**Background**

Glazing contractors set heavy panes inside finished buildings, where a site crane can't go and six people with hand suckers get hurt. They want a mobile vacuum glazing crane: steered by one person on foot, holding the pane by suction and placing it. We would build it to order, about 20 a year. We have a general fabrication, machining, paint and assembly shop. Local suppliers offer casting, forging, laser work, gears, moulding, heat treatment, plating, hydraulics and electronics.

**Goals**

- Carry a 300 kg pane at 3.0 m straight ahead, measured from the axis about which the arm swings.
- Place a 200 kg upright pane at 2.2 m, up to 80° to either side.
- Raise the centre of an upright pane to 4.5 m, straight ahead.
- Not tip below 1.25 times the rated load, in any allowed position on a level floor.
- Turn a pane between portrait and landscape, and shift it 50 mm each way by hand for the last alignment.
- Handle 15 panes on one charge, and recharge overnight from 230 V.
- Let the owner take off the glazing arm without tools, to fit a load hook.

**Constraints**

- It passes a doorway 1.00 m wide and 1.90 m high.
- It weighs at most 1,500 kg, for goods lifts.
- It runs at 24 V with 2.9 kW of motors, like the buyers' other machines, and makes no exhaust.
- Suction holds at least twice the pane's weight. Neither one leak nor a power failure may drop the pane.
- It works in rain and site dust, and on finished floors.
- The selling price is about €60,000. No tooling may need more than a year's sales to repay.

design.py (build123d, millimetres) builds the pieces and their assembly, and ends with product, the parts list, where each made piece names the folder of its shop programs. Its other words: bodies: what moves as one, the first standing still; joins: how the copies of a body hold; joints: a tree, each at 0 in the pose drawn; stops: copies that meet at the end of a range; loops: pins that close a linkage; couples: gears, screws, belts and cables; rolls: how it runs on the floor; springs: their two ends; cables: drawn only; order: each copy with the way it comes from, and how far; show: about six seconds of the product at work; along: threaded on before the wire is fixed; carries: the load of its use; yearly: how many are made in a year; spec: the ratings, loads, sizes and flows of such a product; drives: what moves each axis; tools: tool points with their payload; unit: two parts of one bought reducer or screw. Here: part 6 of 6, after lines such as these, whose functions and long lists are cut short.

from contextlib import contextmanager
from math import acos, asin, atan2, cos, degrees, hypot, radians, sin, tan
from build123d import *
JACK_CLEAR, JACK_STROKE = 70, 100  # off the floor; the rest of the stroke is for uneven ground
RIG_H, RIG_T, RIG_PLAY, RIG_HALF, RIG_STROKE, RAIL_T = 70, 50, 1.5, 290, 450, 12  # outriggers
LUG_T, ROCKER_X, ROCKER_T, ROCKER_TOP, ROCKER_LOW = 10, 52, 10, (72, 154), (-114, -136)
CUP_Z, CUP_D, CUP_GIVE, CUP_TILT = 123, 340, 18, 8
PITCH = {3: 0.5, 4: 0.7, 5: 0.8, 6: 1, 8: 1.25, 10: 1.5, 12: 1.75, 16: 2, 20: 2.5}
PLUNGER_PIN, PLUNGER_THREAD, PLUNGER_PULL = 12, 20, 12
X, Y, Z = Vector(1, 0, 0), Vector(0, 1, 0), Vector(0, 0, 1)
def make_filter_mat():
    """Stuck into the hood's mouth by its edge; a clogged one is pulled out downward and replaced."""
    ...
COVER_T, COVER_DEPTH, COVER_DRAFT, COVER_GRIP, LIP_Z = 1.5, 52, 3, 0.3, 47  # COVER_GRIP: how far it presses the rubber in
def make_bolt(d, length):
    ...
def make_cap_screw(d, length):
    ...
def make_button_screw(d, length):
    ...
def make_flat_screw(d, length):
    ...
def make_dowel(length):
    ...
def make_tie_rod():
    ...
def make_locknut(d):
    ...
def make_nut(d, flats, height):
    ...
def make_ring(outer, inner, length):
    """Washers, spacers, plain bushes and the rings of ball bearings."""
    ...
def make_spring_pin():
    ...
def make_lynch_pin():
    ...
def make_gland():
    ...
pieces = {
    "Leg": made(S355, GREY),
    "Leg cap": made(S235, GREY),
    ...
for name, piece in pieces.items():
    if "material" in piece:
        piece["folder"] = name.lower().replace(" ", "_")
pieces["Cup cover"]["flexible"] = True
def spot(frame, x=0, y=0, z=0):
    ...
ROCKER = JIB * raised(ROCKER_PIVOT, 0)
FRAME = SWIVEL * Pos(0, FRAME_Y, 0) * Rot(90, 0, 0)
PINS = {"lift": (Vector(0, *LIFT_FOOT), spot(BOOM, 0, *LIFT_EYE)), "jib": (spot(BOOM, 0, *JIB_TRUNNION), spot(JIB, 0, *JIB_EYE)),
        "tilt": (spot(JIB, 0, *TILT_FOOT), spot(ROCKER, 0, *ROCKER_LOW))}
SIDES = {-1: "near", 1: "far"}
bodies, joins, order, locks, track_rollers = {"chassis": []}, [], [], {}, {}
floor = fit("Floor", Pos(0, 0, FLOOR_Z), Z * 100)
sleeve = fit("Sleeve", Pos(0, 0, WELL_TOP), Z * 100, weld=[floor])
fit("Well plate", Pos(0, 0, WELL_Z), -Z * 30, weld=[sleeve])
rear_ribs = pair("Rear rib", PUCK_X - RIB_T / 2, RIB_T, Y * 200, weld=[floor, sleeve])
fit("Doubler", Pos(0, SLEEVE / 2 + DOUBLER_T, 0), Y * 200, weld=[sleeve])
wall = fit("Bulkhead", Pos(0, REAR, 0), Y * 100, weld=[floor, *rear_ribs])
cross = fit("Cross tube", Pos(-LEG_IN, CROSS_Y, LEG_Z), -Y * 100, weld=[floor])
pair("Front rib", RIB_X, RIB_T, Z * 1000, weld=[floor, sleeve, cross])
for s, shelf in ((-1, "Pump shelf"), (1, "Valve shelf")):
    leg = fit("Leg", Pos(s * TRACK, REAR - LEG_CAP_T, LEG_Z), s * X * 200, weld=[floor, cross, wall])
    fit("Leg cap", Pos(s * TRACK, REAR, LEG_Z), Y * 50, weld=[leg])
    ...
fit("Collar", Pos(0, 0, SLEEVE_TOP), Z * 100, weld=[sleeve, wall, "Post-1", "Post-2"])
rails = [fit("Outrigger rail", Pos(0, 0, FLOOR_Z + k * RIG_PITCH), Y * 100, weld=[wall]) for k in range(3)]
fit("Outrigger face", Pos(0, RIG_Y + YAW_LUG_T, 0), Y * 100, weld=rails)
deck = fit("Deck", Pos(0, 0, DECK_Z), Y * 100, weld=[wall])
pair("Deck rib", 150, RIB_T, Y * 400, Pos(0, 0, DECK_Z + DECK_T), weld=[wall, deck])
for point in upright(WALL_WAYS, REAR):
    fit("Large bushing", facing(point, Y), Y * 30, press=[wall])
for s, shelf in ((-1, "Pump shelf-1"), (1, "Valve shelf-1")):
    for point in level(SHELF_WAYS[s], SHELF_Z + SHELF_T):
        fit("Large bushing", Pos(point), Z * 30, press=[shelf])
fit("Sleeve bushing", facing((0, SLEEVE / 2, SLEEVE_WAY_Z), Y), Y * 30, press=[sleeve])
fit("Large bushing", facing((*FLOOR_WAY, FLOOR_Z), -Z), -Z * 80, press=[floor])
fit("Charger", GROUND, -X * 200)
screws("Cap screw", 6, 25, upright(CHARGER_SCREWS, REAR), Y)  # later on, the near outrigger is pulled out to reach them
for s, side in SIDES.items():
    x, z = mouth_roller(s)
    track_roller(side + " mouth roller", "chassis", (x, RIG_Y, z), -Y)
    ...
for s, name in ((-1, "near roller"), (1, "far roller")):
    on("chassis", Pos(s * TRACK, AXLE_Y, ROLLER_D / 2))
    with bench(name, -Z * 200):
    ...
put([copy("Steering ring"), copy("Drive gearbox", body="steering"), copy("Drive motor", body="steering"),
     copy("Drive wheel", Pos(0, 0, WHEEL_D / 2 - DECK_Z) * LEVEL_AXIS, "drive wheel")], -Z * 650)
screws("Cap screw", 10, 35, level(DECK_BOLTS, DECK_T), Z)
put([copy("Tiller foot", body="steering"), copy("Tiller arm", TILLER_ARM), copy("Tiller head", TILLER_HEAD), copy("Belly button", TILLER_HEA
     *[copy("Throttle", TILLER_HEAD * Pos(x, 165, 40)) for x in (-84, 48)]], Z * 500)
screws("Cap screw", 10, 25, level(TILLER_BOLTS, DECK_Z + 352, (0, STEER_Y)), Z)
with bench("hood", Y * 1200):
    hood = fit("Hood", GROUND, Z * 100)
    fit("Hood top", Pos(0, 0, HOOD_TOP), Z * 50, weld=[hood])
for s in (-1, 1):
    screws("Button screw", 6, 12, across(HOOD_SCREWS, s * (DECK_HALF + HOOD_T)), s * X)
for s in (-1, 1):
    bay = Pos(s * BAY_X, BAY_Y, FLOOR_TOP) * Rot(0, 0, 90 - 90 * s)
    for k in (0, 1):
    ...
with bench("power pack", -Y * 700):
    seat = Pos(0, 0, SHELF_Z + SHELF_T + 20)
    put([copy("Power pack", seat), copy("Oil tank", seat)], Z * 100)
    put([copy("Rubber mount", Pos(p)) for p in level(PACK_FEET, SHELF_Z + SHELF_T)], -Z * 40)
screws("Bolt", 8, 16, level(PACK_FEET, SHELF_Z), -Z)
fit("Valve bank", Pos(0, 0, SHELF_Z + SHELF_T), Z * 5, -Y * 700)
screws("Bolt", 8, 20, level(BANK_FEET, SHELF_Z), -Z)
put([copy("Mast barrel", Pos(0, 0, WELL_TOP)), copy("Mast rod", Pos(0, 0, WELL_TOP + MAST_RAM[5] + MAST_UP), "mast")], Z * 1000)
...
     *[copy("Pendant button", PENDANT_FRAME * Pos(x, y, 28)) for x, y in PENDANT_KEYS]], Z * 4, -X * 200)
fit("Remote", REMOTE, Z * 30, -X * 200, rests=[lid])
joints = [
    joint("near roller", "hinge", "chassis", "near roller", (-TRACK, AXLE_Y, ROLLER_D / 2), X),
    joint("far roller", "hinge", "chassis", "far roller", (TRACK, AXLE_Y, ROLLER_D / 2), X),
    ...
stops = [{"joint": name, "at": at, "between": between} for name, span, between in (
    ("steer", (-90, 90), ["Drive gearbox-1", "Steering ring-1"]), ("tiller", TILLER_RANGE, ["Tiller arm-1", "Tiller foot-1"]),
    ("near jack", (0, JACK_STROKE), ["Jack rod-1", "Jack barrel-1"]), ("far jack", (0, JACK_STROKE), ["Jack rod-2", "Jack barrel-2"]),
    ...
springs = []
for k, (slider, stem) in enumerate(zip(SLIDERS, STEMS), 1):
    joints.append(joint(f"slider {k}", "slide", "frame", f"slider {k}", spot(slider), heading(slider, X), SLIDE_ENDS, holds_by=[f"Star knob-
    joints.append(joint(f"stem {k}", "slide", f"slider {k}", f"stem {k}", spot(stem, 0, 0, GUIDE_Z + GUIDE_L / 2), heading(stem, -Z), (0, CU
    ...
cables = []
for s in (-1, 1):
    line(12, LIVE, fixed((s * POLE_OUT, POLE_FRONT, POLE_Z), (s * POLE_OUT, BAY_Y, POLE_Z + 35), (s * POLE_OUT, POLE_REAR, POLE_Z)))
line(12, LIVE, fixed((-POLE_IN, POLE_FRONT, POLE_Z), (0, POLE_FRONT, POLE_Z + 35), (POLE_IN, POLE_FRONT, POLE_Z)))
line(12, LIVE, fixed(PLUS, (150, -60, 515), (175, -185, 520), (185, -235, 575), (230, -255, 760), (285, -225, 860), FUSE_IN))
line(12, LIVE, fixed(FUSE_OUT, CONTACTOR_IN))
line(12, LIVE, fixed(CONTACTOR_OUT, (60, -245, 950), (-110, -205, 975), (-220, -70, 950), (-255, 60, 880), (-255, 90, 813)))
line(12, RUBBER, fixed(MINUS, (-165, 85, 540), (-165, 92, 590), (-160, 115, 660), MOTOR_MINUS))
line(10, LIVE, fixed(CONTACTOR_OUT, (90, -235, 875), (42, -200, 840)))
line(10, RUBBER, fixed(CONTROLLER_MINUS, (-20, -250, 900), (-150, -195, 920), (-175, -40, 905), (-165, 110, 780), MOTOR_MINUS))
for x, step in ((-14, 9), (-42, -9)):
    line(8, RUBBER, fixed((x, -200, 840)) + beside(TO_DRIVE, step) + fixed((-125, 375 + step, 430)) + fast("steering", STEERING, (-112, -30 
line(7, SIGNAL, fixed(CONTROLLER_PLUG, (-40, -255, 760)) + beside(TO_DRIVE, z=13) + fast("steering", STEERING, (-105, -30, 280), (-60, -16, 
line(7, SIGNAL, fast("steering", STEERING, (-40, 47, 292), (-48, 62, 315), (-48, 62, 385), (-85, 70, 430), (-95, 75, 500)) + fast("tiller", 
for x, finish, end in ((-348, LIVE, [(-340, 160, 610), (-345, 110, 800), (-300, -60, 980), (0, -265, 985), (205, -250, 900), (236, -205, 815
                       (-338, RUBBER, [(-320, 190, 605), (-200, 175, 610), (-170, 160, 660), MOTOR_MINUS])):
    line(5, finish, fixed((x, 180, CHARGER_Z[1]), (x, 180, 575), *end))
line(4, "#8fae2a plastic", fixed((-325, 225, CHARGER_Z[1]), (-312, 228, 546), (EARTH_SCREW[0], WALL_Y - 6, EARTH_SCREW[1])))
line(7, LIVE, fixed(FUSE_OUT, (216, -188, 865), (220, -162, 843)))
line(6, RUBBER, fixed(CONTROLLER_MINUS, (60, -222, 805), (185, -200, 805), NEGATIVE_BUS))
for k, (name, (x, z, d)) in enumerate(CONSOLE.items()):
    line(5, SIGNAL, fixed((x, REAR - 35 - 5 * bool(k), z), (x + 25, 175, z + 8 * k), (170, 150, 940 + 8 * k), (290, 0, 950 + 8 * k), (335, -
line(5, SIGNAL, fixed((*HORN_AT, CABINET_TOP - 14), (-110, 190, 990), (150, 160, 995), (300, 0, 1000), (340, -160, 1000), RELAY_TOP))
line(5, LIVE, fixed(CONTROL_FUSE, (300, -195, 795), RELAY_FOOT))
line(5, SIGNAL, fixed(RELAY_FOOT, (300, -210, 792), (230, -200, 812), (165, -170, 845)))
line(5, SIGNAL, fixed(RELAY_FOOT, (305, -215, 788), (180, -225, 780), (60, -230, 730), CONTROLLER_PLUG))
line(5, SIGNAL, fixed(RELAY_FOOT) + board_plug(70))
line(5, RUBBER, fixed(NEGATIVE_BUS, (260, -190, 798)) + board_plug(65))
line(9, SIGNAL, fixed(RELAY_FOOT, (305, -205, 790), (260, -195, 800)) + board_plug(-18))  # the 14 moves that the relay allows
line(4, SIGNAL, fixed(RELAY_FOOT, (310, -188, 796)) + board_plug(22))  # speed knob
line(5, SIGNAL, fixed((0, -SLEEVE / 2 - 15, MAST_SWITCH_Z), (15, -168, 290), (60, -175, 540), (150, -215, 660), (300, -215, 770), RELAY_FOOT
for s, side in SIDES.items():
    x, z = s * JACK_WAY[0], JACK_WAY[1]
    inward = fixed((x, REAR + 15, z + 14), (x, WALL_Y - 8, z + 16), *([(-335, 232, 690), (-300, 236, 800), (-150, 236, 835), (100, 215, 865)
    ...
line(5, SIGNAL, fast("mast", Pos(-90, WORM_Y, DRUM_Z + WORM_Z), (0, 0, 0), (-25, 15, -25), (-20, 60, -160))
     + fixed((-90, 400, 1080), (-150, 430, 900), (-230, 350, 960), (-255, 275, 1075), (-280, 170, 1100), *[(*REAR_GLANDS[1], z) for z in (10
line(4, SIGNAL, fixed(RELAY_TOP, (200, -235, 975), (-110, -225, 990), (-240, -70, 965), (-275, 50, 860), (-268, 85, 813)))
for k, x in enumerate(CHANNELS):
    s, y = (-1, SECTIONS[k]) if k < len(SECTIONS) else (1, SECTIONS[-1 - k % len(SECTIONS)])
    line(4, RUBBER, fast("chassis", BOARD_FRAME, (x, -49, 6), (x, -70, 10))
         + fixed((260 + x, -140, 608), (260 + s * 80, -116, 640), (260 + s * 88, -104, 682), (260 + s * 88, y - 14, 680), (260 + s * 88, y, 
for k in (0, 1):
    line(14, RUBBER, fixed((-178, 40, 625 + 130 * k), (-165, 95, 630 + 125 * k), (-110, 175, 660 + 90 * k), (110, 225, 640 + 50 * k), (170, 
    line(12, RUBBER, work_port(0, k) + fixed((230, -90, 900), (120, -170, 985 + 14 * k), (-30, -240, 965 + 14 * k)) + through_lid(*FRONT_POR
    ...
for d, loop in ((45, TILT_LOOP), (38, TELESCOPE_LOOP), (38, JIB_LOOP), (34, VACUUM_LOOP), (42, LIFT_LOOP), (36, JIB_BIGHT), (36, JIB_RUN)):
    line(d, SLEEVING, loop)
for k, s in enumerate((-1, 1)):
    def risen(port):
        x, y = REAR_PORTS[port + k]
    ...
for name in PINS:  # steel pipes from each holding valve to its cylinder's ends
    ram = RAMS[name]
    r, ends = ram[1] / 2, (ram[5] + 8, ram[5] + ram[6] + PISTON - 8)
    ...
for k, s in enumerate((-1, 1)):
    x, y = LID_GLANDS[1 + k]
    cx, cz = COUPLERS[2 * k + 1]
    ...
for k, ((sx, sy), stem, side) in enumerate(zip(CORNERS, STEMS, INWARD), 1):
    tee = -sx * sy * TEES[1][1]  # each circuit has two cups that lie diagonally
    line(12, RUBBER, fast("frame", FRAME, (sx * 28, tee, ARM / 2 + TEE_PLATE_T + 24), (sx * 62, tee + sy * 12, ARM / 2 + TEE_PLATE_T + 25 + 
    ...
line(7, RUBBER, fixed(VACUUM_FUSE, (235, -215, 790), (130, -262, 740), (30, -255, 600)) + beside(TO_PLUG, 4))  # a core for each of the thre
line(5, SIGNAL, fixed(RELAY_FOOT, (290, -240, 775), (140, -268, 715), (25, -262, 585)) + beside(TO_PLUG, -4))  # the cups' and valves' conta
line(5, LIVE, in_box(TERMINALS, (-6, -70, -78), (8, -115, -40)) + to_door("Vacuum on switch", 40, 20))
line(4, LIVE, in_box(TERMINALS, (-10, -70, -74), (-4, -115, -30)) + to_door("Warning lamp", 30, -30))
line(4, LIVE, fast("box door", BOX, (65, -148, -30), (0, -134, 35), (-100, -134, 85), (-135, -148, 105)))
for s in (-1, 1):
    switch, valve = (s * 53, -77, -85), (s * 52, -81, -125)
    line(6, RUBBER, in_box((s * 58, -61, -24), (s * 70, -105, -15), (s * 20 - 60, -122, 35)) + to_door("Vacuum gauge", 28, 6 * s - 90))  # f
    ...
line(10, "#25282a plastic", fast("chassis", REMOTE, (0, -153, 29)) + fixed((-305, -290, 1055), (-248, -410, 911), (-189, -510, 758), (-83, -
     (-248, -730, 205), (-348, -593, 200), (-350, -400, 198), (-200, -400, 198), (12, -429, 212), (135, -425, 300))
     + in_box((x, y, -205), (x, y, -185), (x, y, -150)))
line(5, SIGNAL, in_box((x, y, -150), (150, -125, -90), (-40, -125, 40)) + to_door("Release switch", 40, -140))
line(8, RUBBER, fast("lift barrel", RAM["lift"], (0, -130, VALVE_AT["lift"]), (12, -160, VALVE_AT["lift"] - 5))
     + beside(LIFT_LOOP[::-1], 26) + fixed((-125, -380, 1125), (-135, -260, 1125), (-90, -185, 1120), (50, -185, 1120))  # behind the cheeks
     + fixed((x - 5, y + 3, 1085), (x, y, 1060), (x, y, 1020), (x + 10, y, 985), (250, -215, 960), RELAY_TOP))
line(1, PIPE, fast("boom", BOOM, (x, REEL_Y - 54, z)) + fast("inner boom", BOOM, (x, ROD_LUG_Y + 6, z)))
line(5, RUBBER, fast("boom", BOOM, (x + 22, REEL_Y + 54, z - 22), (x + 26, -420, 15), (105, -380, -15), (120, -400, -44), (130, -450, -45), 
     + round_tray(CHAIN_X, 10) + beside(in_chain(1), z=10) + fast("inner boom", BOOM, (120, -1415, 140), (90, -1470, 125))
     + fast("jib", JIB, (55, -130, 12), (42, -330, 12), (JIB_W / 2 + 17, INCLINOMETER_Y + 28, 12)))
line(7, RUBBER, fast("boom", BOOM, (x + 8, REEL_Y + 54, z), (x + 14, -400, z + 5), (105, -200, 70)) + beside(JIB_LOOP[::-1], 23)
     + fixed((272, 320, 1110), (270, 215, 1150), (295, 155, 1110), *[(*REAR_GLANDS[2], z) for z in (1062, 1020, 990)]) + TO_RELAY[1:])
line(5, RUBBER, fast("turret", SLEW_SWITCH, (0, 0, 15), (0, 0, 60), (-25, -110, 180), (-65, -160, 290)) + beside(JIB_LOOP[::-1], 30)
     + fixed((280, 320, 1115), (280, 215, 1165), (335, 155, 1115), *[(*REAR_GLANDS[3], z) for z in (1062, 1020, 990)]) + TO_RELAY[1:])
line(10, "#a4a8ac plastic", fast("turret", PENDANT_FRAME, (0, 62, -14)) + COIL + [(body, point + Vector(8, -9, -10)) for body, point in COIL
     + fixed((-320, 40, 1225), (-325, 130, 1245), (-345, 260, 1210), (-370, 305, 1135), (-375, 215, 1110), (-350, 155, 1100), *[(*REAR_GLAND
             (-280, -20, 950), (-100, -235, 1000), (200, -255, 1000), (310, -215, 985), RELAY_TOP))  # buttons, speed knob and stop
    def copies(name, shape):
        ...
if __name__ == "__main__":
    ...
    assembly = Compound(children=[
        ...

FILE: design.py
        *copies("Lynch pin", make_lynch_pin()),  # Lynch pin
        *copies("Spring pin", make_spring_pin()),  # Spring pin
        *copies("Weld nut", make_nut(10, 17, 8)),  # Weld nut
        *copies("Panel spacer", make_ring(18, 8.4, 10)),  # Panel spacer
        *copies("Filter mat", make_filter_mat()),  # Filter mat
        *copies("Guide sleeve", make_ring(13.9, 10.5, 25)),  # Guide sleeve
        *copies("Board spacer", make_ring(6, 3.2, 8)),  # Board spacer
        *copies("Tie rod", make_tie_rod()),  # Tie rod
        *copies("Long dowel", make_dowel(60)),  # Long dowel
        *copies("Short dowel", make_dowel(30)),  # Short dowel
        *copies("Gland", make_gland()),  # Gland
        *copies("Thin nut", make_nut(16, 24, 8)),  # Thin nut
        *copies("Jam nut", make_nut(16, 24, 8)),  # Jam nut
        *copies("Locknut M6", make_locknut(6)),  # Locknut M6
        *copies("Locknut M10", make_locknut(10)),  # Locknut M10
        *copies("Locknut M20", make_locknut(20)),  # Locknut M20
        *copies("Washer M10", make_ring(20, 10.5, 2)),  # Washer M10
        *copies("Bolt M12x50", make_bolt(12, 50)),  # Bolt M12x50
        *copies("Cap screw M8x16", make_cap_screw(8, 16)),  # Cap screw M8x16
        *copies("Wide washer M8", make_ring(24, 8.4, 2)),  # Wide washer M8
        *copies("Bolt M8x20", make_bolt(8, 20)),  # Bolt M8x20
        *copies("Cap screw M10x35", make_cap_screw(10, 35)),  # Cap screw M10x35
        *copies("Cap screw M10x25", make_cap_screw(10, 25)),  # Cap screw M10x25
        *copies("Button screw M6x12", make_button_screw(6, 12)),  # Button screw M6x12
        *copies("Bolt M12x80", make_bolt(12, 80)),  # Bolt M12x80
        *copies("Bolt M12x100", make_bolt(12, 100)),  # Bolt M12x100
        *copies("Bolt M8x16", make_bolt(8, 16)),  # Bolt M8x16
        *copies("Cap screw M10x30", make_cap_screw(10, 30)),  # Cap screw M10x30
        *copies("Cap screw M10x20", make_cap_screw(10, 20)),  # Cap screw M10x20
        *copies("Cap screw M5x12", make_cap_screw(5, 12)),  # Cap screw M5x12
        *copies("Cap screw M3x16", make_cap_screw(3, 16)),  # Cap screw M3x16
        *copies("Cap screw M8x25", make_cap_screw(8, 25)),  # Cap screw M8x25
        *copies("Cap screw M6x25", make_cap_screw(6, 25)),  # Cap screw M6x25
        *copies("Cap screw M6x12", make_cap_screw(6, 12)),  # Cap screw M6x12
        *copies("Bolt M8x12", make_bolt(8, 12)),  # Bolt M8x12
        *copies("Button screw M6x10", make_button_screw(6, 10)),  # Button screw M6x10
        *copies("Bolt M12x60", make_bolt(12, 60)),  # Bolt M12x60
        *copies("Bolt M12x35", make_bolt(12, 35)),  # Bolt M12x35
        *copies("Cap screw M6x45", make_cap_screw(6, 45)),  # Cap screw M6x45
        *copies("Cap screw M10x40", make_cap_screw(10, 40)),  # Cap screw M10x40
        *copies("Wide washer M16", make_ring(50, 17, 3)),  # Wide washer M16
        *copies("Bolt M16x30", make_bolt(16, 30)),  # Bolt M16x30
        *copies("Wide washer M12", make_ring(37, 13, 3)),  # Wide washer M12
        *copies("Bolt M12x25", make_bolt(12, 25)),  # Bolt M12x25
        *copies("Cap screw M8x20", make_cap_screw(8, 20)),  # Cap screw M8x20
        *copies("Wide washer M10", make_ring(30, 10.5, 2.5)),  # Wide washer M10
        *copies("Button screw M10x30", make_button_screw(10, 30)),  # Button screw M10x30
        *copies("Bolt M10x20", make_bolt(10, 20)),  # Bolt M10x20
        *copies("Flat screw M6x25", make_flat_screw(6, 25)),  # Flat screw M6x25
        *copies("Flat screw M10x20", make_flat_screw(10, 20)),  # Flat screw M10x20
        *copies("Cap screw M8x10", make_cap_screw(8, 10)),  # Cap screw M8x10
        *copies("Cap screw M6x60", make_cap_screw(6, 60)),  # Cap screw M6x60
    ])

product = {
    "name": "Mobilev 12MO S180 glazing crane",
    "yearly": 20,
    "pieces": pieces,
    "bodies": bodies,
    "joins": joins,
    "joints": joints,
    "stops": stops,
    "springs": springs,
    "loops": [{"between": ["lift rod", "boom"], "at": list(PINS["lift"][1]), "axis": list(X)},
              {"between": ["jib rod", "jib"], "at": list(PINS["jib"][1]), "axis": list(X)},
              {"between": ["tilt link", "rocker"], "at": list(spot(ROCKER, 0, *ROCKER_TOP)), "axis": list(X)},
              {"between": ["tilt rod", "rocker"], "at": list(PINS["tilt"][1]), "axis": list(X)}],
    "couples": [{"follows": "worm", "drive": "slew", "ratio": 60, "between": ["Slew worm-1", "Slew ring-1"], "unit": True},
                {"follows": "side shift", "drive": "handwheel", "ratio": PITCH[16] / 360, "between": ["Shift nut-1", "Lead screw-1"]}],
    "rolls": {"along": [0, -1, 0], "wheels": [["near roller", "Roller-1"], ["far roller", "Roller-2"], ["travel", "Drive wheel-1"]], "driven_by": "travel"},
    # At 22 MPa. Boom, jib and tilt push: rated on the shortest lever of the range, peak on the longest. Mast and telescope: rated pulling, peak pushing.
    "drives": [{"joint": "travel", "by": ["Drive gearbox-1", "Drive wheel-1"], "rated": 55, "peak": 150, "speed": 690, "brake": True},
               {"joint": "mast", "by": ["Mast barrel-1", "Mast rod-1"], "rated": 46000, "peak": 68500, "speed": 27, "brake": True},
               {"joint": "slew", "by": ["Slew motor-1", "Slew motor shaft-1"], "rated": 2000, "peak": 3300, "speed": 6, "brake": True},
               {"joint": "boom", "by": ["Lift barrel-1", "Lift rod-1"], "rated": 16000, "peak": 29700, "speed": 3, "brake": True},
               {"joint": "telescope", "by": ["Telescope barrel-1", "Telescope rod-1"], "rated": 16800, "peak": 27600, "speed": 50, "brake": True},
               {"joint": "jib", "by": ["Jib barrel-1", "Jib rod-1"], "rated": 6300, "peak": 12200, "speed": 5, "brake": True},
               {"joint": "tilt", "by": ["Tilt barrel-1", "Tilt rod-1"], "rated": 4000, "peak": 6200, "speed": 5, "brake": True},
               *[{"joint": name, "by": [f"Jack barrel-{k}", f"Jack rod-{k}"], "rated": 43000, "peak": 43000, "speed": 25, "brake": True}
                 for k, name in enumerate(("near jack", "far jack"), 1)]],
    # Load chart, 1.25 times short of tipping, from the slew axis to the pane. Straight ahead: 300 kg to 3.0 m, 260 kg at 3.3 m, 190 kg at 3.8 m.
    # Slewed to any angle, on the outriggers: 300 kg to 1.9 m, 175 kg at 2.5 m, 50 kg at 3.8 m.
    "tools": [{"on": "Hub-1", "at": list(spot(FRAME, 0, 0, CUP_Z + LIP_Z)), "payload_kg": 300}],
    "carries": [{"on": [f"Cup plate-{k}" for k in (1, 2, 3, 4)], "newtons": 2940}],

    "cables": cables,  # hoses and steel pipes are among them
    "order": order,
    "show": [{"move": {"jib": -62.5, "boom": -10, "tilt": -3}, "seconds": 1.2},
             {"move": {"travel": 240}, "seconds": 0.8},
             *[{"move": {f"{side} {part}": to for side in SIDES.values()}, "seconds": seconds} for part, to, seconds in (
                 ("outrigger lock", PLUNGER_PULL, 0.1), ("outrigger", RIG_STROKE, 0.5), ("outrigger lock", 0, 0.1), ("jack", JACK_CLEAR, 0.3))],
             {"move": {"mast": 400, "boom": 25, "telescope": 350, "jib": -25, "tilt": -72}, "seconds": 1.6},
             {"move": {"slew": 25, "telescope": 0}, "seconds": 0.9},
             {"move": {"slew": -20, "mast": 0, "boom": 0, "jib": 0, "tilt": 0}, "seconds": 1.3},
             {"move": {"slew": 0}, "seconds": 0.6}],
    "spec": {"grams": 1310000, "volts": 24, "watts": 2900},
}
